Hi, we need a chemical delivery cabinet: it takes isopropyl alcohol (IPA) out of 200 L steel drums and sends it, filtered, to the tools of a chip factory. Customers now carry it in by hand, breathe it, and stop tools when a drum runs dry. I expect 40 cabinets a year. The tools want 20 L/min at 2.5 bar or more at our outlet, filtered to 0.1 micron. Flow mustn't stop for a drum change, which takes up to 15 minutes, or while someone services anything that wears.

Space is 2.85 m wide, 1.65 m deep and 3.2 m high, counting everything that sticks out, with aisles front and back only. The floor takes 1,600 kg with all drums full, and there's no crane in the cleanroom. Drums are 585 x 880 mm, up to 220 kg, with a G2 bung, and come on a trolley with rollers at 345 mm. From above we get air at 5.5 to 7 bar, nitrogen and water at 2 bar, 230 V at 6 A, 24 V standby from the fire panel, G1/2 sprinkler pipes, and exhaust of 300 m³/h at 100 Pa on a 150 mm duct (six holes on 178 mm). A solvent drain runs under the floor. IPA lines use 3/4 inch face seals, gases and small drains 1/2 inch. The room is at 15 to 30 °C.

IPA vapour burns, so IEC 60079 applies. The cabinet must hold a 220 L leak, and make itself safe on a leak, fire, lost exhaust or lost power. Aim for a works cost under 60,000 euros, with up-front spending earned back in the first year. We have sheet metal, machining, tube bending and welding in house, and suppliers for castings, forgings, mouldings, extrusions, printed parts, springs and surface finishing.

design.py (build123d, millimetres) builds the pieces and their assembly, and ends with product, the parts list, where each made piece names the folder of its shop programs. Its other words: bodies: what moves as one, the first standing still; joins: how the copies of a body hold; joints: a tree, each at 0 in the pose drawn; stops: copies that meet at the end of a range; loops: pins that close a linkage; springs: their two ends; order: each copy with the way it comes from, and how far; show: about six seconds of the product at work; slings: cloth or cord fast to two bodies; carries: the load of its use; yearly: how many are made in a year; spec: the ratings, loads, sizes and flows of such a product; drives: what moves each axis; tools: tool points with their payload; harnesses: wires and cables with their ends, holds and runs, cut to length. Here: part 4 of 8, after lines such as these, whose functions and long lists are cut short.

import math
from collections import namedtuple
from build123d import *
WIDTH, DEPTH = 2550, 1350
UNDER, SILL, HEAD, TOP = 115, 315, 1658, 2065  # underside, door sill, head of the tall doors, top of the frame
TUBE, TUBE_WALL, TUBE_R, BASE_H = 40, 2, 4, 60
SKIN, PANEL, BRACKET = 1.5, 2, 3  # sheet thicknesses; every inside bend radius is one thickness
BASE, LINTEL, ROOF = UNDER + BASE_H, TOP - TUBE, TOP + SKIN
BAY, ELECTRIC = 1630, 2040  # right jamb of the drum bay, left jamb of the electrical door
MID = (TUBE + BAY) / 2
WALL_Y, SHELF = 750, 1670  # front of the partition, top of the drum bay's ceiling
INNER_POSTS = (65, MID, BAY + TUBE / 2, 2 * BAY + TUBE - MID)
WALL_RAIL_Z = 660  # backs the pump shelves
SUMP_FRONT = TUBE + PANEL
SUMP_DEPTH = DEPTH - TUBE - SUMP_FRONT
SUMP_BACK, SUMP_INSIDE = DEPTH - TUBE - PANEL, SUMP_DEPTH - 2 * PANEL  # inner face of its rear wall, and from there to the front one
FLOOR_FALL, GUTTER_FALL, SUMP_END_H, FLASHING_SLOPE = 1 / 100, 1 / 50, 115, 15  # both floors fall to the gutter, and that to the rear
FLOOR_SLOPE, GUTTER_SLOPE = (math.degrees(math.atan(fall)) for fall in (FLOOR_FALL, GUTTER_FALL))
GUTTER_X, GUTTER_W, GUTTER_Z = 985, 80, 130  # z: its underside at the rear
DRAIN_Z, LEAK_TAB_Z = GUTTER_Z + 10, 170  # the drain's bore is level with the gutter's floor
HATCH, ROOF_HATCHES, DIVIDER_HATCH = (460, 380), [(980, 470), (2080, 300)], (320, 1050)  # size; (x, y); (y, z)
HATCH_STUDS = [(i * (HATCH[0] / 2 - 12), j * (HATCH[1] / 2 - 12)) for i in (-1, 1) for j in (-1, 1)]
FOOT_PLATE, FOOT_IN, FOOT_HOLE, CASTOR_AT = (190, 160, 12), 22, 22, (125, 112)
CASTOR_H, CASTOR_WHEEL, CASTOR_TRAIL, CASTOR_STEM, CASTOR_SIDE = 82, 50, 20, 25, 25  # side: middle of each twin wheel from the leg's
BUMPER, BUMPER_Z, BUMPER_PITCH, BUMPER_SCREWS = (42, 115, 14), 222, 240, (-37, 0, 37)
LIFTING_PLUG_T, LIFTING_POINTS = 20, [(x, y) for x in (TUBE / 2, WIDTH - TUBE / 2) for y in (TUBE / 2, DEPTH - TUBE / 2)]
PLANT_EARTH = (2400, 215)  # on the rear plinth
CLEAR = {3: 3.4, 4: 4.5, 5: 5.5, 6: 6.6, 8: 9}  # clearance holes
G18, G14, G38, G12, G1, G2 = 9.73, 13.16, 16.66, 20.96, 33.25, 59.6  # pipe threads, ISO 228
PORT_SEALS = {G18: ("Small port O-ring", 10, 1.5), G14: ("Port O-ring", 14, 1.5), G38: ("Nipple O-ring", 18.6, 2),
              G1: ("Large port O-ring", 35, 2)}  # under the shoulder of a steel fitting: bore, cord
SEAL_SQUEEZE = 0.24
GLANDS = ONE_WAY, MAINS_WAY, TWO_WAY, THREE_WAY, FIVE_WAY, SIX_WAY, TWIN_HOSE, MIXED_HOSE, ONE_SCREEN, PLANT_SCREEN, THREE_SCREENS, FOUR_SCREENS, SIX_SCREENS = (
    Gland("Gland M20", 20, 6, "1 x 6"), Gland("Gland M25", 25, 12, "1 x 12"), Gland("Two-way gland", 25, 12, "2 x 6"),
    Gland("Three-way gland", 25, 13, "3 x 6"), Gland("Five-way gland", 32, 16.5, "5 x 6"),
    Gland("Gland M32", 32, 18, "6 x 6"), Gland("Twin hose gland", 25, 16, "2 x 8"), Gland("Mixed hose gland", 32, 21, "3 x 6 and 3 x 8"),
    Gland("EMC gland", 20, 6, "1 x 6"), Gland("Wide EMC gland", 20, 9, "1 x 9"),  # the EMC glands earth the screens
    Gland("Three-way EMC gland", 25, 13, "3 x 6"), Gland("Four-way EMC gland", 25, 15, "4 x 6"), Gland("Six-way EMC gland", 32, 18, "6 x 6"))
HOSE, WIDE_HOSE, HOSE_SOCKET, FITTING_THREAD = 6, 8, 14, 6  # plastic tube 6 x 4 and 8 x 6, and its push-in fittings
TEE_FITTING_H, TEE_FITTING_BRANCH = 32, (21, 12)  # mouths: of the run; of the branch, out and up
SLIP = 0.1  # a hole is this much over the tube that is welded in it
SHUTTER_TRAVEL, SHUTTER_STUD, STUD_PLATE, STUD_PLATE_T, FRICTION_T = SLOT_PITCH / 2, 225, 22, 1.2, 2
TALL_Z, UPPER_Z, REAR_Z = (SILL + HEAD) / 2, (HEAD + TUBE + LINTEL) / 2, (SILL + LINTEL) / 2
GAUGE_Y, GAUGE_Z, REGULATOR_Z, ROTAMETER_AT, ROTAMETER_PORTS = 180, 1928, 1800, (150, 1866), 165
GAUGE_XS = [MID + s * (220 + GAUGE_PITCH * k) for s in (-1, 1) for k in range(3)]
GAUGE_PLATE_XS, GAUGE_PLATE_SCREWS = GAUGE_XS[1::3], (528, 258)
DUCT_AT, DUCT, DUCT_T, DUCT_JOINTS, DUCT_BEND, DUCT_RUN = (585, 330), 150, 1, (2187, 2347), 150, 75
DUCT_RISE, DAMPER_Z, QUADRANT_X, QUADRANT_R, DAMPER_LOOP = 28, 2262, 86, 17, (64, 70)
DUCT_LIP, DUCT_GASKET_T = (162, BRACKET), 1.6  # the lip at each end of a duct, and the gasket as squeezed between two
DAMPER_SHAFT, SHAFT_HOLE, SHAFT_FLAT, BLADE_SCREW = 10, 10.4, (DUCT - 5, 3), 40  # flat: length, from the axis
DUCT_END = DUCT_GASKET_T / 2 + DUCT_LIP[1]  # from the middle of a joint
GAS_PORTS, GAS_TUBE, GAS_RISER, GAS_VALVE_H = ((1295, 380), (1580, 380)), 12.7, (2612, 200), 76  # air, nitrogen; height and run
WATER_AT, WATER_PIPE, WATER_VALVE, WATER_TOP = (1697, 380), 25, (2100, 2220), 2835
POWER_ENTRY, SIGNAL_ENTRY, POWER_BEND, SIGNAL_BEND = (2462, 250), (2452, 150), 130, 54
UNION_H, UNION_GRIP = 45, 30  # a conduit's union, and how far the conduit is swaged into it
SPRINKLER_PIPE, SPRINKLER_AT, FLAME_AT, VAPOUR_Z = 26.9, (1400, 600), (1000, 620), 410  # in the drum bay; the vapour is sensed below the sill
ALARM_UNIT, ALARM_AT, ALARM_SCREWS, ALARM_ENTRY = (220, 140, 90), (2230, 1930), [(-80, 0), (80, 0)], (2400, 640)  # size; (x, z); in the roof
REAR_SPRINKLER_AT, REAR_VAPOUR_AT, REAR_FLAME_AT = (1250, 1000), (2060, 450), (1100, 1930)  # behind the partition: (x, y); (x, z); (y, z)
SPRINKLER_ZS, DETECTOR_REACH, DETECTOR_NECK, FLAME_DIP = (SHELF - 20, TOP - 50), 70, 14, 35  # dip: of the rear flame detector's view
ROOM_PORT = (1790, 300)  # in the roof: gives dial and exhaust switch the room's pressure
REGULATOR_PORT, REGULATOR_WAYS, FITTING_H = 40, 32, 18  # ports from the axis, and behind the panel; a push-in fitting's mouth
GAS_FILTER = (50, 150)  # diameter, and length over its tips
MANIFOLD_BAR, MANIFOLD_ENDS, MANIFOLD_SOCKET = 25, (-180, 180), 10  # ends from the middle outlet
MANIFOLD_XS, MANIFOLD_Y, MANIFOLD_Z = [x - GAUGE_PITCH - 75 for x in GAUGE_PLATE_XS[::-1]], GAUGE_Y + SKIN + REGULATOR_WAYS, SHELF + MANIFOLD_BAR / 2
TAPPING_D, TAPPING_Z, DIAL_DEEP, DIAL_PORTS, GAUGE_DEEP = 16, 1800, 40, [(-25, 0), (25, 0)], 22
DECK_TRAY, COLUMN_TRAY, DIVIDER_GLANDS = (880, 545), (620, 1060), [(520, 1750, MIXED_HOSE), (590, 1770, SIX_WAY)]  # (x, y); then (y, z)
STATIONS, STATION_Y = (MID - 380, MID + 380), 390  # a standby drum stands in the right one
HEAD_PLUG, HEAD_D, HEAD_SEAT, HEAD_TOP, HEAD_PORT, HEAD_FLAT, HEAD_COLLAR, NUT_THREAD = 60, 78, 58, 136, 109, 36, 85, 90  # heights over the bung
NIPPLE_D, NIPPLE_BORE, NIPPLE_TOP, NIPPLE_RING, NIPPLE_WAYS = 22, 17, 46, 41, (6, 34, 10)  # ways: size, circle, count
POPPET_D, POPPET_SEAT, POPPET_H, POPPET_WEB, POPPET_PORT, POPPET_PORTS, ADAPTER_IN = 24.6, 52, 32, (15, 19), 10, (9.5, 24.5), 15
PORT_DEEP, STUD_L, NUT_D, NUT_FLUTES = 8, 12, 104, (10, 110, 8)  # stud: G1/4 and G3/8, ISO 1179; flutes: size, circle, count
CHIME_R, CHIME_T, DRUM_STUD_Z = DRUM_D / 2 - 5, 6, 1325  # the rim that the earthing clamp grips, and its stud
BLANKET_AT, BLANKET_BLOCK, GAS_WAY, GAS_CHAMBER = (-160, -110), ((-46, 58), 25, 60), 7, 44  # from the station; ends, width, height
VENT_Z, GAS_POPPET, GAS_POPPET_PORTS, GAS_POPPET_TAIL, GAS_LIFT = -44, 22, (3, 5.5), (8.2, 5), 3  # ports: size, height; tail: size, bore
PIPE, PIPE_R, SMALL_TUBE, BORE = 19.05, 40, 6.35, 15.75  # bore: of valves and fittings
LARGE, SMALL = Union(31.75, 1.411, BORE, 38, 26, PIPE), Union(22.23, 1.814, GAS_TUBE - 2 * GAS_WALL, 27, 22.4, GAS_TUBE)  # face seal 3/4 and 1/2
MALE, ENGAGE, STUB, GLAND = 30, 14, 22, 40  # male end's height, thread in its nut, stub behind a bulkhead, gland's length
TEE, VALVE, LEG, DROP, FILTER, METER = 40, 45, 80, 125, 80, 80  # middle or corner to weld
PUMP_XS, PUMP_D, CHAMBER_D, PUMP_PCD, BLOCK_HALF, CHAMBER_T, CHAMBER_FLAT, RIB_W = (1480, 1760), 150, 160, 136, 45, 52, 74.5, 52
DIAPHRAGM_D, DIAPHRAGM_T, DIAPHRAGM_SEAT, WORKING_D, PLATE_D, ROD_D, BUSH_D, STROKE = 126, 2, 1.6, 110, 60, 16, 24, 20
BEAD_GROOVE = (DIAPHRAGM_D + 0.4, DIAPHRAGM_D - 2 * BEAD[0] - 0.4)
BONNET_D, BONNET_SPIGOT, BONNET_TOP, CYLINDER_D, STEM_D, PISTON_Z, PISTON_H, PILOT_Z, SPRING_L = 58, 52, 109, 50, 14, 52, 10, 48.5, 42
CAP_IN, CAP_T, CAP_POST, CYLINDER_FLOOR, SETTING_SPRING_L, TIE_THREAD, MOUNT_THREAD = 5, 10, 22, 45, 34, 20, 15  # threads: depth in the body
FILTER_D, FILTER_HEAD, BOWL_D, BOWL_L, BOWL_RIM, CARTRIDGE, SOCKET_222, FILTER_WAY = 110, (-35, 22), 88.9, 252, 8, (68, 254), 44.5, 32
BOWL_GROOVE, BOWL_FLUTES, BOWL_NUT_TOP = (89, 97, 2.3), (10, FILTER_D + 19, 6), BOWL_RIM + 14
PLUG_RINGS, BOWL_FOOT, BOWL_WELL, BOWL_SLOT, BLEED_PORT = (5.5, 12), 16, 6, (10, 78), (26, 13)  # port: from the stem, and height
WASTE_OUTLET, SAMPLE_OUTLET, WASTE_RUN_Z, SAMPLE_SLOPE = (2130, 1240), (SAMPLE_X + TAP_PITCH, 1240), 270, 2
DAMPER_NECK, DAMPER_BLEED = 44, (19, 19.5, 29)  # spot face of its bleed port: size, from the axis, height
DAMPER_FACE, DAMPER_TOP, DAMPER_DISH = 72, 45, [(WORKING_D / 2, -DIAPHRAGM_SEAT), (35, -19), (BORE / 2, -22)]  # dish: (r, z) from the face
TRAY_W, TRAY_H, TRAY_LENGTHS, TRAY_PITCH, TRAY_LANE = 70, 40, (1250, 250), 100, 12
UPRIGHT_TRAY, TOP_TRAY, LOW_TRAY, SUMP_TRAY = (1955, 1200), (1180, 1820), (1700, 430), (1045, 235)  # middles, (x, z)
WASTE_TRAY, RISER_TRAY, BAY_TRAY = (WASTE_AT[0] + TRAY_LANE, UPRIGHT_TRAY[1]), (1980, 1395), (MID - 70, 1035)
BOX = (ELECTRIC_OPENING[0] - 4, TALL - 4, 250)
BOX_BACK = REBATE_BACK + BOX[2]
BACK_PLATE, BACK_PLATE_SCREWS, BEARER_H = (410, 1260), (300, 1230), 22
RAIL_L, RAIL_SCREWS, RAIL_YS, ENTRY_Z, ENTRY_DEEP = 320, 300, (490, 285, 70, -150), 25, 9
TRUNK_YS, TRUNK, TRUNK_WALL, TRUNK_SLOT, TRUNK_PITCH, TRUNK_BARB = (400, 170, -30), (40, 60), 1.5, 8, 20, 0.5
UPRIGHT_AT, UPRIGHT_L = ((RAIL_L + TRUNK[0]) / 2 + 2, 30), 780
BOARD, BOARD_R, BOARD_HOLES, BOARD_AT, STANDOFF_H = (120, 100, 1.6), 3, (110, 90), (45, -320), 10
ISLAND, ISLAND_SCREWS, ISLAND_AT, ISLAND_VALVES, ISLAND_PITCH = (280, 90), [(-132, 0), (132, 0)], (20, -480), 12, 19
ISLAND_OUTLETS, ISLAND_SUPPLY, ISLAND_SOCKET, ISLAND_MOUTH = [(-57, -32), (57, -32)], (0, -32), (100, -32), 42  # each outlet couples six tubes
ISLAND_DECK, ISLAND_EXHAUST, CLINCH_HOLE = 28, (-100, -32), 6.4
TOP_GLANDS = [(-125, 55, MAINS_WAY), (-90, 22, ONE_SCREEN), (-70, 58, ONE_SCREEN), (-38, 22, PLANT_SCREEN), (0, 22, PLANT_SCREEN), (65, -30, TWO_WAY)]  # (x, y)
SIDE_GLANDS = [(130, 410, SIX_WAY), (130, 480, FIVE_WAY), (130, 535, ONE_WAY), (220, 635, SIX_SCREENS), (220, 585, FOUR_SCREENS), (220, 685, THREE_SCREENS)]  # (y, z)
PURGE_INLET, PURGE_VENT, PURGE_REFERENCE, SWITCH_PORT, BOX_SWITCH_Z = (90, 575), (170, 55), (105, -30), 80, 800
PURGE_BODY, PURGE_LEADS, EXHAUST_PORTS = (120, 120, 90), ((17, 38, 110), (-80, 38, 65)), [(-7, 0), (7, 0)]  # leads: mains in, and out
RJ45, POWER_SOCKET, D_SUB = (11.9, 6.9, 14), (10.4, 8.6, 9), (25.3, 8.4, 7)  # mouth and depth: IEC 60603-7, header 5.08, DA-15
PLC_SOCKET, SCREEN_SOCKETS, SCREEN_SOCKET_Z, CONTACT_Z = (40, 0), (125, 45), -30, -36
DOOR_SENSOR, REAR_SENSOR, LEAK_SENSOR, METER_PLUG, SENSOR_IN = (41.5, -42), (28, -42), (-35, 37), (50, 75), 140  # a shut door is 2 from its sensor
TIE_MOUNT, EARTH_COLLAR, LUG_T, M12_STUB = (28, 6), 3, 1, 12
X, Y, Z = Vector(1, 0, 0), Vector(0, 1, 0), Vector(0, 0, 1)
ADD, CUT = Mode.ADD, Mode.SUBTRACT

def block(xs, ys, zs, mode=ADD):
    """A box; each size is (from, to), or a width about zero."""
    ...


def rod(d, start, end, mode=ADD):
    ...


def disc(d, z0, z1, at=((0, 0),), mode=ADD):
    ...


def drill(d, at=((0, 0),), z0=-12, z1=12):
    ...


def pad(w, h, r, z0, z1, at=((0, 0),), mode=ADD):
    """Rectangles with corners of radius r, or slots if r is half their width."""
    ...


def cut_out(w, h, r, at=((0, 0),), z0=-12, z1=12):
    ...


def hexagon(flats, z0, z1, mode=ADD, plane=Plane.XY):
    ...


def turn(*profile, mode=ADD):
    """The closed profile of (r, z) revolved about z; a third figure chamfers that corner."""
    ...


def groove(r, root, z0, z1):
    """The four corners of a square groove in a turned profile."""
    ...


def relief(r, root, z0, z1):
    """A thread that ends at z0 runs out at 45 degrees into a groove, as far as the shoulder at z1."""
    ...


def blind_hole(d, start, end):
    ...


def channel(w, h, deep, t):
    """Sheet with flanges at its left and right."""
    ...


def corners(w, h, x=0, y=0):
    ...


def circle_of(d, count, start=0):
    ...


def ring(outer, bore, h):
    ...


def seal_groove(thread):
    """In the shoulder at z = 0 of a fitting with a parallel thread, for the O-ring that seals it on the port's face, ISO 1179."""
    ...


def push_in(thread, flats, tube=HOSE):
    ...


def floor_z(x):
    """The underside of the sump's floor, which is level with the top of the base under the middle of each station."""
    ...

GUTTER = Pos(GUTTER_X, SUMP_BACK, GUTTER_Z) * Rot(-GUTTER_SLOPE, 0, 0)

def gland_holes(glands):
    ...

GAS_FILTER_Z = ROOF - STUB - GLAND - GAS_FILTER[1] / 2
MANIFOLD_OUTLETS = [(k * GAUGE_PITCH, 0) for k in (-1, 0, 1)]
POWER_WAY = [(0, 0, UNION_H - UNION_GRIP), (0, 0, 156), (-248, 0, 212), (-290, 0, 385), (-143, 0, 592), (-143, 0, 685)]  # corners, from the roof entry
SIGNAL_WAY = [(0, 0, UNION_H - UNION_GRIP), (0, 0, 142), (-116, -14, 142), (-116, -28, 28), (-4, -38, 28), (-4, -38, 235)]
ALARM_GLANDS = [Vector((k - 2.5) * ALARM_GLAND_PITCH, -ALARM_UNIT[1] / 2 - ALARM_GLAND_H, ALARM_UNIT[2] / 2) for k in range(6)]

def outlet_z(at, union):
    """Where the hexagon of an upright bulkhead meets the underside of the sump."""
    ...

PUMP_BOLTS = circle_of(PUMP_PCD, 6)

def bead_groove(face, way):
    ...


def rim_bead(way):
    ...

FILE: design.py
def make_damper_housing():
    """The port in its neck takes the valve that lets the discharge header down to the waste line."""
    neck, (spot_face, y, z) = DAMPER_NECK / 2, DAMPER_BLEED
    with BuildPart() as part:
        turn((BORE / 2, 0), (PIPE / 2, 0), (PIPE / 2, z - 13), (neck, z - 13, 1), (neck, z + 13), (40, DAMPER_FACE - 26), (56, DAMPER_FACE - 12),
             (PUMP_D / 2, DAMPER_FACE - 12), (PUMP_D / 2, DAMPER_FACE),
             (BEAD_GROOVE[0] / 2, DAMPER_FACE), (BEAD_GROOVE[0] / 2, DAMPER_FACE - DIAPHRAGM_SEAT), *[(r, DAMPER_FACE + h) for r, h in DAMPER_DISH])
        drill(6, PUMP_BOLTS, DAMPER_FACE - 12, DAMPER_FACE)
        rod(spot_face, (0, y, z), (0, neck + 1, z), CUT)
        rod(G18, (0, 0, z), (0, y, z), CUT)
    return part.part


def make_damper_diaphragm():
    """A moulded dish, which the charge lays on the housing's floor and the liquid turns up into the dome. Its bead lies in a groove of the dome."""
    underside = [(DIAPHRAGM_D / 2, -DIAPHRAGM_SEAT), *DAMPER_DISH, (0, DAMPER_DISH[-1][1])]
    with BuildPart() as part:
        turn(*underside, *[(r, z + DIAPHRAGM_T) for r, z in underside[::-1]])
        rim_bead(1)
    return part.part


def make_damper_dome():
    with BuildPart() as part:
        turn((WORKING_D / 2, 0), (PUMP_D / 2, 0), (PUMP_D / 2, 10), (57, 10), (40, DAMPER_TOP), (G18 / 2, DAMPER_TOP), (G18 / 2, DAMPER_TOP - 8), (37, DAMPER_TOP - 8))
        bead_groove(0, 1)
        drill(CLEAR[6], PUMP_BOLTS)
    return part.part


def make_charging_valve():
    """The dome is charged through it with nitrogen at 2.4 bar."""
    with BuildPart() as part:
        disc(G18, -6, 0)
        hexagon(16, 0, 7)
        seal_groove(G18)
        turn((0, 7), (3.9, 7), (3.9, 17), (5, 17), (5, 29, 1), (0, 29))
    return part.part

def make_filter_head():
    """Liquid enters at -x, falls round the cartridge, and leaves from its core at +x. The socket takes a 222 plug."""
    (low, high), (inner, outer, deep), r, socket = FILTER_HEAD, BOWL_GROOVE, FILTER_D / 2, SOCKET_222 / 2
    with BuildPart() as part:
        turn((0, low + 17), (socket, low + 17), (socket, low + 2.5), (socket + 1, low), (r, low, 1.3), (r, low + 16, 1.3), (r - 3, low + 16), (r - 3, high, 2), (0, high))
        turn(*groove(inner / 2, outer / 2, low, low + deep), mode=CUT)
        blind_hole(20, (0, 0, low), (0, 0, 9))
        drill(14, [(-FILTER_WAY, 0)], low, 0)
        drill(G18, [(-FILTER_WAY, 0)], 0, high)
        for s, end in ((-1, 8 - FILTER_WAY), (1, 0)):
            blind_hole(BORE, (s * FILTER, 0, 0), (end, 0, 0))
            rod(PIPE + SLIP, (s * FILTER, 0, 0), (s * (FILTER - LEG + TEE), 0, 0), CUT)
    return part.part


def make_bowl_rim():
    return ring(FILTER_D - 6, BOWL_D - 4, BOWL_RIM)


def make_bowl_tube():
    return ring(BOWL_D, BOWL_D - 4, BOWL_L)


def make_bowl_bottom():
    """Its cone lies just under the cartridge, and keeps both O-rings of the plug in their socket; the slot drains the bowl past it."""
    with BuildPart() as part:
        turn((G18 / 2, -BOWL_FOOT), (20, -BOWL_FOOT), (BOWL_D / 2, -8), (BOWL_D / 2, 0), (BOWL_D / 2 - 2, 0), (12, -BOWL_WELL), (G18 / 2, -BOWL_WELL))
        cut_out(*BOWL_SLOT, BOWL_SLOT[0] / 2, z0=-BOWL_WELL)
    return part.part


def make_bowl_nut():
    r, (flute, circle, count) = FILTER_D / 2, BOWL_FLUTES
    with BuildPart() as part:
        turn((BOWL_D / 2 + 1.5, -7), (r + 7, -7, 2), (r + 7, BOWL_NUT_TOP, 1), (r, BOWL_NUT_TOP), *relief(r, r + 0.3, 4, 0), (BOWL_D / 2 + 1.5, 0))
        drill(flute, circle_of(circle, count), -7, BOWL_NUT_TOP)
    return part.part


def make_filter_cartridge():
    (d, length), r = CARTRIDGE, SOCKET_222 / 2 - 0.15
    with BuildPart() as part:
        turn((0, -6), (r, -6), *[corner for z in PLUG_RINGS for corner in groove(r, 19.3, z - 2.3, z + 2.3)], (r, 16, 0.5), (0, 16))
        disc(d, -6 - length, -6)
        drill(30, z0=6 - length, z1=16)
        for k in range(1, 6):
            rod(12, (0, -d, -k * length / 6), (0, d, -k * length / 6), CUT)
    return part.part


def make_bleed_valve():
    mouth, z = BLEED_PORT
    with BuildPart() as part:
        disc(G18, -7, 0)
        hexagon(16, 0, 22)
        seal_groove(G18)
        rod(12, (0, 0, z), (0, mouth, z))
        rod(HOSE, (0, mouth - HOSE_SOCKET, z), (0, mouth, z), CUT)
        rod(HOSE - 2, (0, 0, z), (0, mouth, z), CUT)
        drill(HOSE - 2)
        drill(10.06, z0=z - 6, z1=22)
    return part.part


def make_bleed_valve_knob():
    """A quarter turn brings the side hole of its plug to the outlet."""
    z = BLEED_PORT[1]
    with BuildPart() as part:
        disc(10, z - 6, 26)
        pad(30, 12, 6, 26, 36)
        drill(HOSE - 2, z1=z + 2.5)
        rod(3.8, (0, 0, z), (6, 0, z), CUT)
    return part.part


# ======================================================================== Electrical box


def make_electrical_box():
    with BuildPart() as part:
        channel(BOX[0], BOX[1] - 2 * SKIN, BOX[2], SKIN)
        for y, z, thread in [(y, z, size.thread) for y, z, size in SIDE_GLANDS] + [(*PURGE_INLET, 16)]:
            rod(thread + 0.4, (0, z - TALL_Z, y - BOX_BACK), (BOX[0], z - TALL_Z, y - BOX_BACK), CUT)
    return part.part


def make_electrical_box_end():
    with BuildPart() as part:
        block(BOX[0], BOX[2], (0, SKIN))
    return part.part


def make_gland_plate():
    with BuildPart() as part:
        block(BOX[0], BOX[2], (0, SKIN))
        gland_holes(TOP_GLANDS)
        drill(32.4, [PURGE_VENT])
        drill(16.4, [PURGE_REFERENCE])
    return part.part


def make_plate_bearer():
    with BuildPart() as part:
        channel(50, BACK_PLATE[0], BEARER_H, BRACKET)
        drill(6, [(0, s * BACK_PLATE_SCREWS[0] / 2) for s in (-1, 1)])
    return part.part


def end_screws(length):
    return [s * (length - RAIL_L + RAIL_SCREWS) / 2 for s in (-1, 1)]


ROW_SCREWS = [(x, y) for y in RAIL_YS + TRUNK_YS for x in end_screws(RAIL_L)] + [(UPRIGHT_AT[0], UPRIGHT_AT[1] + y) for y in end_screws(UPRIGHT_L)]


def make_back_plate():
    with BuildPart() as part:
        pad(*BACK_PLATE, 5, -PANEL, 0)
        drill(CLEAR[6] + 1, corners(*BACK_PLATE_SCREWS))
        drill(4, ROW_SCREWS)
        drill(4.2, corners(*BOARD_HOLES, *BOARD_AT))
        drill(CLINCH_HOLE, [(ISLAND_AT[0] + x, ISLAND_AT[1] + y) for x, y in ISLAND_SCREWS])
    return part.part


def make_mounting_rail():
    """Top-hat rail 35 x 7.5, EN 60715."""
    with BuildPart() as part:
        block(RAIL_L, 27, (0, 7.5))
        block(RAIL_L, 35, (6.5, 7.5))
        block(RAIL_L, 25, (1, 7.5), CUT)
        drill(CLEAR[4], [(x, 0) for x in end_screws(RAIL_L)])
    return part.part


def duct_slots(length):
    return range((TRUNK_PITCH - length) // 2, length // 2, TRUNK_PITCH)


def wire_duct(length, junctions=()):
    """Its fingers are broken out where another duct joins it."""
    w, h = TRUNK
    with BuildPart() as part:
        block(length, w, (0, h))
        cut_out(length, 2 * TRUNK_BARB, 0, [(0, -w / 2), (0, w / 2)], h - 8, h - 6)
        block(length, w - 2 * TRUNK_WALL, (1, h), CUT)
        cut_out(TRUNK_SLOT, w, 0, [(x, 0) for x in duct_slots(length)], 12, h)
        for x in junctions:
            cut_out(w, w / 2, 0, [(x, w / 2)], 12, h)
        cut_out(8, CLEAR[4], CLEAR[4] / 2, [(x, 0) for x in end_screws(length)])
    return part.part


def duct_cover(length):
    w, h = TRUNK
    with BuildPart() as part:
        block(length, w + 2, (h - 8, h + TRUNK_WALL))
        block(length, w, (h - 6, h), CUT)
        block(length, w - 2 * TRUNK_BARB, (h - 8, h), CUT)
    return part.part


Device = namedtuple("Device", "w h deep nose ways")  # nose: height of its front; ways: terminals above, and as many below
RAIL_DEVICES = {
    "Rail end stop": Device(9, 45, 35, 20, 0), "Main isolator": Device(36, 85, 70, 45, 2), "Circuit breaker": Device(36, 85, 70, 45, 2),
    "Power supply": Device(40, 125, 113, 105, 4), "Contactor": Device(45, 77, 86, 45, 5), "Safety relay": Device(45, 99, 114, 70, 11),
    "Pressure switch": Device(30, 70, 60, 45, 3), "Rail partition": Device(3, 49, 114, 49, 0),
    "PLC": Device(110, 100, 75, 60, 22), "Digital module": Device(70, 100, 75, 60, 14),
    "Analogue module": Device(45, 100, 75, 60, 9), "Weighing module": Device(22.5, 114, 114, 80, 4), "Safety barrier": Device(18, 114, 114, 80, 4),
    "Loop barrier": Device(20, 114, 114, 80, 4), "Terminal strip": Device(150, 49, 47, 20, 30),
    "Earth terminal strip": Device(15, 49, 47, 20, 3), "Distribution block": Device(60, 49, 47, 20, 12), "Electronic breaker": Device(36, 80, 70, 45, 6)}


def terminal_xs(device):
    return [((k + 0.5) / device.ways - 0.5) * device.w for k in range(device.ways)]


def rail_device(name):
    """A module on the 35 mm rail, z = 0 on the back plate. Wires enter from above and below; the clamp screws are in the shoulders."""
    device = w, h, deep, nose, ways = RAIL_DEVICES[name]
    shoulder = min(0.75 * deep, 44)
    with BuildPart() as part:
        block(w, h, (2, shoulder))
        block(w, nose, (2, deep + 7.5))
        block(w, 32, (2, 7.5), CUT)
        block(w, 35.2, (6.3, 7.5), CUT)
        if ways:
            clamps = [(x, s * (h - ENTRY_DEEP) / 2) for x in terminal_xs(device) for s in (-1, 1)]
            cut_out(3.6, ENTRY_DEEP, 0, clamps, ENTRY_Z - 2, ENTRY_Z + 2)
            drill(3.2, clamps, shoulder - 5, shoulder)
    return part.part


def make_plc():
    face = RAIL_DEVICES["PLC"].deep + 7.5
    with BuildPart() as part:
        add(rail_device("PLC"))
        cut_out(*RJ45[:2], 0, [PLC_SOCKET], face - RJ45[2], face)
    return part.part


def make_tie_mount():
    """The tie passes under the bridge, along x."""
    side, high = TIE_MOUNT
    with BuildPart() as part:
        pad(side, side, 2, 0, 2.5)
        block(8, 12, (2.5, high))
        block(8, 6, (2.5, high - 1.5), CUT)
    return part.part


def make_earth_stud():
    """The welds lie on its base, clear of the collar that the lug bears on."""
    with BuildPart() as part:
        turn((0, 0), (7, 0), (7, EARTH_COLLAR), (3, EARTH_COLLAR), (3, 16, 0.5), (0, 16))
        disc(STUD_PLATE, 0, STUD_PLATE_T)
    return part.part


def make_earthing_clamp():
    """Sprung pliers whose carbide teeth bite through the paint of the drum's rim; z = 0 on top of the rim."""
    jaw = CHIME_T / 2
    with BuildPart() as part:
        with BuildSketch(Plane.XZ):
            with BuildLine():
                Polyline((0, 18), (8, 12), (8, -3), (jaw, -5), (jaw, -10), (13, -10), (15, 28), (24, 100), (16, 100), (5, 42), (0, 42), close=True)
            make_face()
            mirror(about=Plane.YZ)
        extrude(amount=5, both=True)
        rod(10, (0, -8, 30), (0, 8, 30))
    return part.part


def make_interface_board():
    with BuildPart() as part:
        pad(*BOARD[:2], BOARD_R, 0, BOARD[2])
        drill(3.2, corners(*BOARD_HOLES))
    return part.part


def make_pressure_switch():
    with BuildPart() as part:
        add(rail_device("Pressure switch"))
        disc(12, SWITCH_PORT - FITTING_H, SWITCH_PORT, EXHAUST_PORTS)
        drill(HOSE, EXHAUST_PORTS, SWITCH_PORT - HOSE_SOCKET, SWITCH_PORT)
    return part.part


def make_rail_partition():
    """The way round it from an intrinsically safe terminal to any other is over 50, IEC 60079-14."""
    w, h, deep, *_ = RAIL_DEVICES["Rail partition"]
    with BuildPart() as part:
        add(rail_device("Rail partition"))
        block(w, (-h / 2 - 60, -h / 2), (2, deep + 7.5))
    return part.part


def make_purge_inlet():
    with BuildPart() as part:
        add(push_in(16, 19))
        turn((0, -6), (8, -6), (8, -10), (6.5, -10), (5, -30), (0, -30))
        drill(HOSE, z0=-26, z1=0)
        for way in (X, Y):
            rod(3, way * -8 - Z * 20, way * 8 - Z * 20, CUT)
    return part.part


def make_purge_controller():
    """Stands on its M32 neck, by which it senses the box and lets the purge gas out through a spark arrestor. It connects the mains only after
    five volumes of nitrogen have passed (40 minutes at 20 L/min), and cuts both poles when the box falls below 50 Pa."""
    (w, d, h), (top, side) = PURGE_BODY, map(Vector, PURGE_LEADS)
    with BuildPart() as part:
        disc(32, -10, 0)
        hexagon(41, 0, 8)
        pad(w, d, 10, 8, h)
        rod(22, top, top - Z * 20)
        rod(22, side, side + X * 20)
        drill(24, z1=34)
        rod(14, (0, 0, 24), (0, -d, 24), CUT)
    return part.part


def make_pilot_valve_island():
    deck = ISLAND_DECK
    with BuildPart() as part:
        block(*ISLAND, (0, 7))
        block(ISLAND[0] - 34, ISLAND[1], (7, deck))
        pad(18, 62, 0, deck, 66, [((k - (ISLAND_VALVES - 1) / 2) * ISLAND_PITCH, 13) for k in range(ISLAND_VALVES)])
        disc(24, deck, ISLAND_MOUTH, ISLAND_OUTLETS)
        disc(12, deck, ISLAND_MOUTH, [ISLAND_SUPPLY])
        drill(HOSE, [ISLAND_SUPPLY] + [(x + u, y + v) for x, y in ISLAND_OUTLETS for u, v in circle_of(13, 6)], deck + 1, ISLAND_MOUTH)
        drill(G14, [ISLAND_EXHAUST], deck - PORT_DEEP, deck)
        pad(42, 16, 2, deck, ISLAND_MOUTH, [ISLAND_SOCKET])
        cut_out(*D_SUB[:2], 2, [ISLAND_SOCKET], ISLAND_MOUTH - D_SUB[2], ISLAND_MOUTH)
        drill(CLEAR[5], ISLAND_SCREWS)
    return part.part


# ======================================================================== Springs, drawn as tubes at their fitted length

Spring = namedtuple("Spring", "wire outer coils free fitted")
VALVE_SPRING = Spring(4.5, 32, 4.5, 54, SPRING_L)  # 520 N on the seat
# The liquid bears on 363 mm2 of a set valve, inside its seat's mean circle of 21.5; the pressure after it on 210 mm2 of the diaphragm.
SETTING_SPRING = Spring(3.5, 30, 4, 44.5, SETTING_SPRING_L)  # 210 N: opens at 5.8 bar, passes 30 L/min at 6; 6.9 bar with its screw right home
LOOP_SPRING = Spring(3.5, 30, 4, 39.5, SETTING_SPRING_L)  # 110 N: its rate offsets the return's 0.6 bar at 30 L/min, so the loop holds 3 bar within 0.1
POPPET_SPRING = Spring(1.5, 24, 7, 72, HEAD_TOP - ADAPTER_IN - NIPPLE_TOP - POPPET_H)
GAS_SPRING_L = GAS_CHAMBER - GAS_POPPET - FITTING_THREAD
CHECK_SPRING = Spring(0.4, 10, 10, 19, GAS_SPRING_L)  # 0.08 N: opens at 15 mbar
RELIEF_SPRING = Spring(0.6, 10, 8, 20, GAS_SPRING_L)  # 0.68 N: opens at 0.18 bar


def coil_spring(spring):
    return ring(spring.outer, spring.outer - 2 * spring.wire, spring.fitted)


def make_valve_spring():
    return coil_spring(VALVE_SPRING)


def make_setting_spring():
    return coil_spring(SETTING_SPRING)


def make_loop_spring():
    return coil_spring(LOOP_SPRING)


def make_poppet_spring():
    return coil_spring(POPPET_SPRING)


def make_check_spring():
    return coil_spring(CHECK_SPRING)


def make_relief_spring():
    return coil_spring(RELIEF_SPRING)


# ======================================================================== Where each copy goes, in the order of assembly

PLACES, BODIES, STEPS = {}, {"cabinet": []}, [[]]
JOINS, JOINTS, STOPS, LOOPS, SPRINGS, SLINGS, DRIVES = [], [], [], [], [], [], []
ENDS, HOLDS, TRAYS = {}, {}, {}  # of the harnesses
FLIP = Rot(180, 0, 0)
FRONT_OUT, BACK_OUT = -Y * WALL_Y, Y * (DEPTH - WALL_Y)


def frame(origin, z_dir, x_dir=None):
    return Location(Plane(origin=origin, x_dir=x_dir, z_dir=z_dir))


def front(x, z, y=0):
    return frame((x, y, z), -Y, X)


def rear(x, z, y=DEPTH):
    return frame((x, y, z), Y, -X)


def across(x, y, z):
    return frame((x, y, z), X, Y)


def spot(place, *point):
    return (place * Pos(*point)).position


def way_of(place, way=Z):
    return spot(place, *way) - place.position


def spread(place, points, z=0, turned=Location()):
    return [place * Pos(x, y, z) * turned for x, y in points]


def copy(name, place, body=None):
    PLACES.setdefault(name, []).append(place)
    made = f"{name}-{len(PLACES[name])}"
    if body:
        BODIES.setdefault(body, []).append(made)
    return made


def put(copies, *moves, **how):
    """A step of the order; the moves lead from the copies' place outward."""
    if len(moves) == 1:
        how |= {"from": moves[0].normalized(), "travel": moves[0].length}
    elif moves:
        how["path"] = moves
    STEPS[-1].append({"put": copies, **how})
    return copies


def fit(name, place, *moves, body=None, to=(), by="weld", **how):
    """One copy in a step of its own. A number among the moves is along its own z."""
    [made] = put([copy(name, place, body)], *[m if isinstance(m, Vector) else way_of(place) * m for m in moves], **how)
    JOINS.extend([made, other, by] for other in to)
    return made


def fit_all(name, places, *moves, body=None, to=(), by="weld"):
    made = put([copy(name, p, body) for p in places], *[m if isinstance(m, Vector) else way_of(places[0]) * m for m in moves])
    JOINS.extend([m, other, by] for m in made for other in to)
    return made


def begin_group():
    STEPS.append([])


def fit_group(name, *moves, **how):
    steps = STEPS.pop()
    STEPS[-1].append({"group": name, "steps": steps})
    put(["@" + name], *moves, **how)


def joint(name, kind, place, travel=None, axis=Z, on="cabinet", **more):
    """A joint that moves the body of the same name."""
    JOINTS.append({"name": name, "type": kind, "on": on, "moves": name, "at": place.position, "axis": way_of(place, axis),
                   **({"range": travel} if travel else {}), **more})


def wire_end(name, on, by, mouth, **more):
    ENDS[name] = {"on": on, "by": by, "at": mouth.position, "out": way_of(mouth), "row": way_of(mouth, X), **more}


def field_plug(name, on, mouth):
    """An M12 plug with screw terminals, which goes on once its cable is through the glands."""
    wire_end(name, on, "M12 4", mouth, fitted_in_place=True, keyed="label, and the length of its cable")


def tube_port(name, on, mouth):
    wire_end(name, on, "fitting", mouth)


def stop(name, at, *between):
    STOPS.append({"joint": name, "at": at, "between": between})


HATCHES = {"Divider": [across(BAY - SKIN, *DIVIDER_HATCH) * FLIP], "Roof": [Pos(*at, ROOF) for at in ROOF_HATCHES]}


def build_hatch_sheet(name, place, way_in, *welded):
    begin_group()
    sheet = fit(name, place, to=welded)
    fit_all("Hatch stud", [stud for hatch in HATCHES[name] for stud in spread(hatch, HATCH_STUDS, -SKIN)], -30, to=[sheet], by="press")
    fit_group(name.lower(), way_in)
    return sheet


def under_floor(x, y):
    """On the underside of the sump's floor, with its own x downhill."""
    return Pos(x, y, floor_z(x)) * Rot(0, 0, 180 * (x > GUTTER_X)) * Rot(0, FLOOR_SLOPE, 0)


def floor_at(x):
    return "Left sump floor-1" if x < GUTTER_X else "Right sump floor-1"


OUTLETS = {}  # the fittings that take the building's lines


def build_floor_outlet(name, piece, gland, at, union):
    """A bulkhead in the sump's floor, and the gland to which the building's solvent drain is welded."""
    under = Pos(*at, outlet_z(at, union)) * FLIP
    OUTLETS[name] = fit(piece, under, 110, BACK_OUT, to=[floor_at(at[0])])
    fit(gland, under * Pos(0, 0, MALE), 60, BACK_OUT)
    return OUTLETS[name]


def build_sump():
    ends = {"Left": TUBE, "Right": WIDTH - TUBE}
    begin_group()
    gutter = fit("Sump gutter", GUTTER * Rot(0, 180, 0))
    floors = [fit(f"{hand} sump floor", under_floor(x, SUMP_BACK - SUMP_INSIDE / 2) * FLIP, Z * 50, to=[gutter]) for hand, x in ends.items()]
    walls = [fit("Sump wall", front(0, 0, y), out * 50, to=[gutter, *floors]) for y, out in ((SUMP_FRONT, -Y), (SUMP_BACK, Y))]
    for k, x in enumerate(ends.values(), 1):
        fit("Sump flashing", under_floor(x, DEPTH / 2) * Pos(PANEL, 0, SUMP_END_H) * Rot(0, FLASHING_SLOPE, 0), Z * 50, to=[floor_at(x), f"Side panel-{k}"])
    fit_group("sump", Z * TOP)
    return walls


def build_frame():
    h, up = TUBE / 2, Z * 200
    base_z, sill_z, top_z = UNDER + BASE_H / 2, SILL - h, TOP - h
    front_rail = fit("Base rail", across(TUBE, h + PANEL, base_z))
    fronts = [fit(name, Pos(x, h, UNDER), -Y * 100, to=[front_rail]) for name, x in (("Front left post", h), ("Front right post", WIDTH - h))]
    sides = [fit("Base side rail", rear(x, base_z, TUBE), Y * 100, to=[post]) for x, post in zip((h, WIDTH - h), fronts)]
    cross_xs = [x + s * 80 for x in STATIONS for s in (-1, 1)] + [*INNER_POSTS[1:], ELECTRIC]
    crosses = fit_all("Base cross rail", [under_floor(x, SUMP_FRONT + SUMP_DEPTH / 2) * rear(0, -BASE_H / 2, -SUMP_DEPTH / 2) for x in cross_xs], up, to=[front_rail])
    rear_rail = fit("Base rail", across(TUBE, DEPTH - h, base_z), Y * 100, to=crosses)
    rears = [fit(name, Pos(x, DEPTH - h, UNDER) * Rot(0, 0, 180), Y * 100, to=[rear_rail, side])
             for name, x, side in zip(("Rear left post", "Rear right post"), (h, WIDTH - h), sides)]
    for at, post in zip(LIFTING_POINTS, (fronts[0], rears[0], fronts[1], rears[1])):
        fit("Lifting plug", Pos(*at, TOP), 30, to=[post])
    for place in FOOT_FRAMES:
        fit("Foot plate", place, -Z * 50, to=[rear_rail if place.position.Y else front_rail])
    walls = build_sump()
    JOINS.extend([floor_at(x), rail, "weld"] for x, rail in zip(cross_xs, crosses))
    sills = []
    for y, rail, posts, wall, out in ((h + PANEL, front_rail, fronts, walls[0], -Y), (DEPTH - h, rear_rail, rears, walls[1], Y)):
        struts = fit_all("Sill strut", [Pos(x, y, BASE) for x in INNER_POSTS[1:3]], out * 100, to=[rail])
        sills.append(fit("Long rail", across(TUBE, y, sill_z), out * 100, to=posts + struts + [wall]))
    begin_group()
    plinth = fit("Plinth", front(0, 0), to=[front_rail, sills[0]])
    fit_all("Bumper backing", [front(x, BUMPER_Z, PANEL) for x in STATIONS], -30, to=[plinth])
    fit_group("plinth", -Y * 100)
    plinth = fit("Rear plinth", rear(WIDTH / 2, 0), 100, to=[rear_rail, sills[1]])
    build_earth_stud("plant earth", rear(*PLANT_EARTH, DEPTH + SKIN), plinth)  # for the building's bonding conductor
    inner = [fit(name, Pos(x, WALL_Y - h, floor_z(x) + PANEL), Z * TOP, to=[floor_at(x)])
             for name, x in zip(("Left inner post", "Middle inner post", "Divider post", "Right inner post"), INNER_POSTS)]
    outlet = build_floor_outlet("sample", "Gas bulkhead", "Gas union gland", SAMPLE_OUTLET, SMALL)
    fit("Sample drain", Pos(SAMPLE_OUTLET[0], 0, 0), Z * TOP, to=[outlet])
    build_tray("sump", "Tube tray", front(*SUMP_TRAY, WALL_Y - TUBE - TRAY_H) * Rot(0, 0, -90), inner[1:3], 50, up)
    bay = fit("Bay post", Pos(BAY + h, h + PANEL, SILL), -Y * 100, to=sills[:1])
    jamb = fit("Jamb post", Pos(ELECTRIC - h, h + PANEL, SILL), -Y * 100, to=sills[:1])
    fit("Electrical header", across(ELECTRIC, h + PANEL, HEAD + h), -Y * 100, to=[jamb, fronts[1]])
    head = fit("Bay rail", across(TUBE, h, HEAD + h), -Y * 100, to=[fronts[0], bay])
    mullion = fit("Mullion", Pos(MID, h, HEAD + TUBE), -Y * 100, to=[head])
    divider = build_hatch_sheet("Divider", across(BAY - SKIN, 0, 0), Y * DEPTH, bay, inner[2])
    for k in (1, 2):
        fit("Wall rail", across(INNER_POSTS[k] + h, WALL_Y - h, WALL_RAIL_Z), Y * WALL_Y, to=inner[k:k + 2])
    shelf = fit("Shelf", Pos(0, 0, SHELF), Z * 450, to=[head, divider])
    begin_group()
    fit("Sensor tab", Pos(GUTTER_X, SUMP_BACK, LEAK_TAB_Z - BRACKET) * Rot(0, 180, 0), to=walls[1:])
    place = Pos(GUTTER_X, SUMP_BACK - 50, LEAK_TAB_Z)  # its tip is wet once 50 mL have run into the gutter
    field_plug("leak switch", fit("Leak switch", place, 60), place * Pos(0, 0, LEAK_SENSOR[1]))
    fit("Sensor nut", place * Pos(0, 0, -BRACKET) * FLIP, 40)
    fit_group("leak switch", Z * TOP)
    for name, posts in (("Left partition", inner[:2]), ("Middle partition", inner[1:3] + ["Wall rail-1"]), ("Right partition", inner[2:] + ["Wall rail-2"])):
        fit(name, front(0, 0, WALL_Y), Y * WALL_Y, to=posts + [shelf] * (name != "Right partition"))
    top = fit("Bay rail", across(TUBE, h, top_z), up, to=[fronts[0], mullion])
    column = fit("Column top rail", across(BAY, h + PANEL, top_z), up, to=[top, bay, jamb, fronts[1]])
    tops = [fit("Top side rail", rear(x, top_z, TUBE), up, to=posts) for x, posts in zip((h, WIDTH - h), zip(fronts, rears))]
    middle = fit("Long rail", across(TUBE, WALL_Y - h, top_z), up, to=tops + inner)
    back = fit("Long rail", across(TUBE, DEPTH - h, top_z), up, to=rears)
    fit("Top cross rail", rear(BAY + h, top_z, SUMP_FRONT), up, to=[column, middle])
    for k, (x, out) in enumerate(((0, -X), (WIDTH, X))):
        fit("Side panel", frame((x, DEPTH / 2, (BASE + LINTEL) / 2), out, Y), 100, to=[fronts[k], rears[k], sides[k], tops[k]])
    build_gas_headers()
    build_hatch_sheet("Roof", Pos(0, 0, TOP), up, top, column, middle, back, *tops, build_gauge_panel())


FOOT_FRAMES = [frame((x, y, UNDER - FOOT_PLATE[2] / 2), Z * i * j, X * i) for y, j in ((0, 1), (DEPTH, -1)) for x, i in ((0, 1), (BAY + TUBE, -1), (WIDTH, -1))]


def build_feet():
    for k, plate in enumerate(FOOT_FRAMES, 1):
        castor = Pos(*list(spot(plate, *CASTOR_AT))[:2], UNDER - FOOT_PLATE[2])
        axle = castor * Pos(CASTOR_TRAIL, 0, CASTOR_WHEEL / 2 - CASTOR_H) * Rot(90, 0, 0)
        wheels = {f"castor wheel {k}{side}": axle * Pos(0, 0, s * CASTOR_SIDE) for side, s in zip("AB", (-1, 1))}
        put([copy("Castor fork", castor), *[copy("Castor wheel", place, name) for name, place in wheels.items()]], -Z * 50)
        for name, place in wheels.items():
            joint(name, "hinge", place)
        foot = Pos(*list(spot(plate, FOOT_IN, FOOT_IN))[:2])
        fit("Levelling foot", foot, -Z * 50)


def build_dial(name, place, sheet, reading, *way_out):
    parts = [copy(f"{name} case", place * Rot(0, 0, reading)), copy(f"{name} face", place)]
    large = name == "Exhaust dial"
    put(parts + ([copy(f"{name} glass", place)] if large else []), way_of(place) * 80)  # the small gauges' glasses are left out
    fit("Exhaust dial ring" if large else "Pressure gauge ring", place * Pos(0, 0, -sheet) * FLIP, *way_out)
    return parts[0]


Tube = namedtuple("Tube", "kind d")
PILOT_TUBE, AIR_TUBE = Tube("PU hose 6x4", HOSE), Tube("PU hose 8x6", WIDE_HOSE)
BLEED_TUBE, CLEAN_TUBE = Tube("antistatic PFA hose 6x4 white", HOSE), Tube("PFA hose 8x6 white", WIDE_HOSE)
REGULATORS = {"blanket B": ("Blanket regulator", CLEAN_TUBE), "blanket A": ("Blanket regulator", CLEAN_TUBE), "purge": ("Regulator", PILOT_TUBE),
              "pilot air": ("Regulator", PILOT_TUBE), "pump A air": ("Pump regulator", AIR_TUBE), "pump B air": ("Pump regulator", AIR_TUBE)}
DUTIES = list(REGULATORS)


def build_gauge_panel():
    begin_group()
    panel = fit("Gauge panel", front(0, 0, GAUGE_Y + SKIN), to=["Shelf-1"])
    place = front(*ROTAMETER_AT, GAUGE_Y + SKIN)
    meter = fit("Rotameter", place, 40)
    for port, s in (("in", -1), ("out", 1)):
        tube_port(f"rotameter {port}", meter, place * Pos(0, s * ROTAMETER_PORTS / 2, -FITTING_H) * FLIP)
    fit_all("Panel nut M16", spread(place, [(0, s * ROTAMETER_PORTS / 2) for s in (-1, 1)], -BRACKET, FLIP), 60)
    fit_group("gauge panel", Z * 450)
    return panel


def by_window(x, y):
    """The way out from a place on the shelf, through the nearer window of the gauge panel."""
    middle = min(GAUGE_PLATE_XS, key=lambda at: abs(at - x))
    return Z * (UPPER_Z - SHELF), Y * (MANIFOLD_Y - y), X * (middle - x), FRONT_OUT


def build_gauge_plates():
    """They shut the pneumatic deck once all else is fitted in it."""
    instruments = list(zip(GAUGE_XS, DUTIES, (75, 80, 80, 70, 55, -35)))
    for hand, middle, three in zip(("left", "right"), GAUGE_PLATE_XS, (instruments[:3], instruments[3:])):
        plate = front(middle, UPPER_Z, GAUGE_Y)
        begin_group()
        fit("Gauge plate", plate)
        for x, duty, reading in three:
            gauge = build_dial("Blanket gauge" if duty.startswith("blanket") else "Pressure gauge", front(x, GAUGE_Z, GAUGE_Y), SKIN, reading, 70)
            place = front(x, REGULATOR_Z, GAUGE_Y + SKIN)
            piece, _ = REGULATORS[duty]
            pair = put([copy(piece, place), copy(f"{piece} knob", place, f"{duty} regulator")], Y * 80)
            fit("Regulator nut", place * Pos(0, 0, SKIN), 70)
            joint(f"{duty} regulator", "hinge", place, holds_by=pair)
            for port, way in (("in", -X), ("out", X), ("tap", Y)):
                tube_port(f"{duty} {port}", pair[0], place * frame(way * REGULATOR_PORT - Z * REGULATOR_WAYS, way))
            tube_port(f"{duty} gauge", gauge, rear(x, GAUGE_Z, GAUGE_Y + GAUGE_DEEP + FITTING_H))
        fit_group(f"{hand} gauge plate", FRONT_OUT)
        fit_all("Button screw M4x6", spread(plate, corners(*GAUGE_PLATE_SCREWS)), FRONT_OUT)


def build_tray(name, piece, place, carriers, *way_out):
    TRAYS[name] = fit(piece, place, *way_out, to=carriers), place


GAS_INLETS = []


def build_fitting(name, piece, port, *way_out):
    tube_port(name, fit(piece, port, *way_out), port * Pos(0, 0, FITTING_H))


def build_tee_fitting(name, port, *way_out):
    made = fit("Tee fitting", port, *way_out)
    tube_port(name, made, port * Pos(0, 0, TEE_FITTING_H))
    tube_port(f"{name} branch", made, port * across(TEE_FITTING_BRANCH[0], 0, TEE_FITTING_BRANCH[1]))


def seal_port(thread, port, *way_out):
    name, _, cord = PORT_SEALS[thread]
    fit(name, port * Pos(0, 0, (1 - SEAL_SQUEEZE) * cord / 2), 20, *way_out)
    return port


def build_gas_headers():
    for gas, (x, y), middle, duties in zip(("Air", "Nitrogen"), GAS_PORTS, MANIFOLD_XS, (DUTIES[3:], DUTIES[2::-1])):
        place, tip = Pos(middle, MANIFOLD_Y, MANIFOLD_Z), Pos(0, 0, GAS_FILTER[1] / 2)
        begin_group()
        manifold = fit("Gas manifold", place, to=["Shelf-1"])
        header = fit(f"{gas} header", Pos(x, y, MANIFOLD_Z), X * 20, to=[manifold])
        fit("Gas union gland", Pos(x, y, GAS_FILTER_Z) * FLIP * tip, -20, to=[header])
        fit("Blanking plug", place * frame((MANIFOLD_ENDS[0], 0, 0), -X), 20)
        fit("Gas filter", Pos(x, y, GAS_FILTER_Z), 30)
        GAS_INLETS.append(fit("Gas union gland", Pos(x, y, GAS_FILTER_Z) * tip, 30))
        fit_group(f"{gas.lower()} header", Z * 50, X * (20 if gas == "Nitrogen" else -20), Z * 400)
        for duty, port in zip(duties, spread(place, MANIFOLD_OUTLETS, MANIFOLD_BAR / 2)):
            build_fitting(f"{duty} feed", "Air fitting" if REGULATORS[duty][1].d == HOSE else "Wide air fitting", port, 450)
    build_tray("deck", "Tube tray", Pos(*DECK_TRAY, SHELF + TRAY_H) * Rot(0, 0, -90), ["Shelf-1"], 450)
    build_tray("column", "Tube tray", across(BAY + TRAY_H, *COLUMN_TRAY), ["Divider-1"], 100, FRONT_OUT)
    build_tray("riser", "Tube tray", front(*RISER_TRAY, WALL_Y - TRAY_H), ["Right partition-1"], 100, Z * TOP)
    for k, (y, z, size) in enumerate(DIVIDER_GLANDS, 1):
        build_gland(f"divider {k}", size, frame((BAY - SKIN, y, z), -X), SKIN, (50, Z * 450), (100, Z * 450))

def build_exhaust():
    x, y = DUCT_AT
    collar = fit("Duct collar", Pos(x, y, TAPPING_Z), 450, to=["Shelf-1", "Roof-1"])
    tapping, to_hatch = across(x + DUCT / 2 - 2, y, TAPPING_Z), (200, Z * 450)
    fit("Tapping boss", tapping, *to_hatch, to=[collar])
    build_fitting("duct tapping", "Air fitting", tapping * Pos(0, 0, 10), *to_hatch)
    shaft, face = frame((x, y, DAMPER_Z), X, Z), across(x + QUADRANT_X, y, DAMPER_Z)
    lower, upper = (Pos(x, y, z) for z in DUCT_JOINTS)
    over, under = Pos(0, 0, DUCT_GASKET_T / 2), Pos(0, 0, -DUCT_END)
    lips = [fit("Duct lip", lower * under, 30, to=[collar])]
    begin_group()
    spool = fit("Damper spool", Pos(x, y, DAMPER_Z))
    lips += [fit("Duct lip", lower * over, -30, to=[spool]), fit("Duct lip", upper * under, 30, to=[spool])]
    begin_group()
    quadrant = fit("Damper quadrant", face, to=[spool])
    screw = fit("Damper clamp screw", face * Pos(0, -QUADRANT_R, -PANEL) * FLIP, 70, body="exhaust damper")
    fit_group("damper quadrant", X * 60)
    spindle = fit("Damper shaft", shaft, 200, body="exhaust damper")
    lever = fit("Damper lever", face, 30, body="exhaust damper", to=[spindle])
    fit("Wing nut", face * Pos(0, -QUADRANT_R, BRACKET), 30, body="exhaust damper")
    fit("Damper handle", face * Pos(0, 0, 0.5), 50, body="exhaust damper", to=[lever])
    blade = front(x, DAMPER_Z, y - SHAFT_FLAT[1])
    fit("Damper blade", blade, Z * 170, body="exhaust damper")
    fit_all("Button screw M4x6", spread(blade, [(-BLADE_SCREW, 0), (BLADE_SCREW, 0)], SKIN), 12, Z * 100, body="exhaust damper")
    fit("Duct gasket", lower, -30)
    fit("Duct gasket", upper, 30)
    fit_group("damper", Z * 50)
    lips.append(fit("Duct elbow", upper, 50))
    for z, pair in zip(DUCT_JOINTS, (lips[:2], lips[2:])):
        fit("Duct band", Pos(x, y, z) * FLIP, Y * DUCT, to=pair, by="clamp")
        band, _ = put([copy("Duct band", Pos(x, y, z)), copy("Duct band knob", front(x - DUCT / 2 - 22, z, y - 8))], -Y * DUCT)
        JOINS.extend([band, lip, "clamp"] for lip in pair)
    joint("exhaust damper", "hinge", face, [0, 90], holds_by=[lever, quadrant])
    for at in (0, 90):
        stop("exhaust damper", at, screw, quadrant)


def build_gland(name, size, place, sheet, gland_way=(), nut_way=()):
    made = fit(size.name, place, 15, *gland_way)
    fit(f"Panel nut M{size.thread}", place * Pos(0, 0, -sheet) * FLIP, 15, *nut_way)
    HOLDS[name] = {"by": made, "at": spot(place, 0, 0, 10), "along": way_of(place)}


def build_tie_mount(name, place, bundle, sheet, *way_out, body=None):
    """The bundle lies along its y."""
    mount = fit("Tie mount", place, 60, *way_out, body=body, to=[sheet], by="glue")
    HOLDS[name] = {"tie": mount, "at": spot(place, 0, 0, TIE_MOUNT[1] + bundle / 2 + 0.3), "along": way_of(place, Y)}


def build_earth_stud(name, place, sheet, *way_out, body=None):
    """The lug lies between collar and nut, and its wire leaves along x."""
    stud = fit("Earth stud", place, 60, *way_out, body=body, to=[sheet])
    ENDS[name] = {"on": stud, "by": "ring M6", "at": spot(place, 0, 0, EARTH_COLLAR), "out": way_of(place, X), "row": way_of(place)}
    return fit("Earth nut", place * Pos(0, 0, EARTH_COLLAR + LUG_T), 60, *way_out, body=body)


def build_roof_ports():
    for (x, y), gas, inlet in zip(GAS_PORTS, ("air", "nitrogen"), GAS_INLETS):
        OUTLETS[gas] = fit("Gas bulkhead", Pos(x, y, ROOF), 40, to=["Roof-1", inlet])
        stem = front(x, ROOF + MALE + GAS_VALVE_H / 2, y)
        pair = put([copy("Gas valve", Pos(x, y, ROOF + MALE)), copy("Gas valve handle", stem, f"{gas} inlet valve")], Z * 40)
        joint(f"{gas} inlet valve", "hinge", stem, [0, 90], -Z, holds_by=pair)
        riser = fit("Gas riser", Pos(x, y, ROOF + MALE + GAS_VALVE_H - 15), 40, to=pair[:1], by="crimp")
        fit("Gas union gland", front(x, GAS_RISER[0], y + GAS_RISER[1] + GLAND), -20, to=[riser])  # takes the building's line
    x, y = WATER_AT
    stem = front(x, sum(WATER_VALVE) / 2, y)
    pair = put([copy("Water valve", Pos(x, y, ROOF)), copy("Water valve handle", stem, "water inlet valve")], Z * 40)
    fit("Panel nut M32", Pos(x, y, TOP) * FLIP, 60, -Y * 450)
    reducer = Pos(x, y, ROOF - STUB) * FLIP
    tube_port("water inlet", fit("Water reducer", reducer, 60, -Y * 450), reducer * Pos(0, 0, 6 + FITTING_H))
    joint("water inlet valve", "hinge", stem, [0, 90], -Z, holds_by=pair)
    riser = fit("Water riser", Pos(x, y, WATER_VALVE[1] - 19), 40, to=pair[:1], by="glue")
    fit("Water elbow", Pos(x, y, WATER_TOP), 40, to=[riser], by="glue")
    for name, at, way, size in (("Power conduit", POWER_ENTRY, POWER_WAY, 32), ("Signal conduit", SIGNAL_ENTRY, SIGNAL_WAY, 25)):
        place = Pos(*at, ROOF)
        hose, *unions = put([copy(name, place), copy(f"{name} union", place), copy(f"{name} socket", place * Pos(way[-1]) * Pos(way[0]) * FLIP)], Z * 30)
        JOINS.extend([union, hose, "crimp"] for union in unions)
        fit(f"Panel nut M{size}", Pos(*at, TOP) * FLIP, 60, -Y * 450)
        ENDS[name.lower()] = {"by": "open", "at": spot(place, *way[-1]) + Z * UNION_H, "out": -Z}
        HOLDS[f"{name.lower()} seal"] = {"by": unions[0], "at": place.position, "along": Z}
    collar = fit("Sprinkler collar", Pos(*SPRINKLER_AT, ROOF), 30, to=["Roof-1"])
    fit("Sprinkler drop", Pos(*SPRINKLER_AT, SPRINKLER_ZS[0]), 450, to=[collar, "Shelf-1"])
    collar = fit("Sprinkler collar", Pos(*REAR_SPRINKLER_AT, ROOF), 30, to=["Roof-1"])
    fit("Short sprinkler drop", Pos(*REAR_SPRINKLER_AT, SPRINKLER_ZS[1]), 100, to=[collar])
    build_fitting("room port", "Purge inlet", Pos(*ROOM_PORT, TOP) * FLIP, 80, -Y * 450)
    fit("Panel nut M16", Pos(*ROOM_PORT, ROOF), 40)


def build_fire_and_gas_unit():
    """Outside the purged box, on the building's battery-backed supply, so that it watches on while the box is dead."""
    place = front(*ALARM_AT, WALL_Y)
    made = fit("Fire and gas unit", place, FRONT_OUT)
    fit_all("Back plate screw", spread(place, ALARM_SCREWS, -PANEL, FLIP), BACK_OUT)
    for name, mouth in zip(("vapour detector", "flame detector", "rear vapour detector", "trip", "rear flame detector", "fire panel"), ALARM_GLANDS):
        wire_end(f"{name} terminals", made, "screw", place * frame(mouth, -Y, X), pitch=2.5)
    build_gland("alarm entry", PLANT_SCREEN, Pos(*ALARM_ENTRY, ROOF), SKIN, nut_way=(60, FRONT_OUT))
    ENDS["fire panel"] = {"by": "open", "at": Vector(*ALARM_ENTRY, ROOF + 60), "out": -Z}
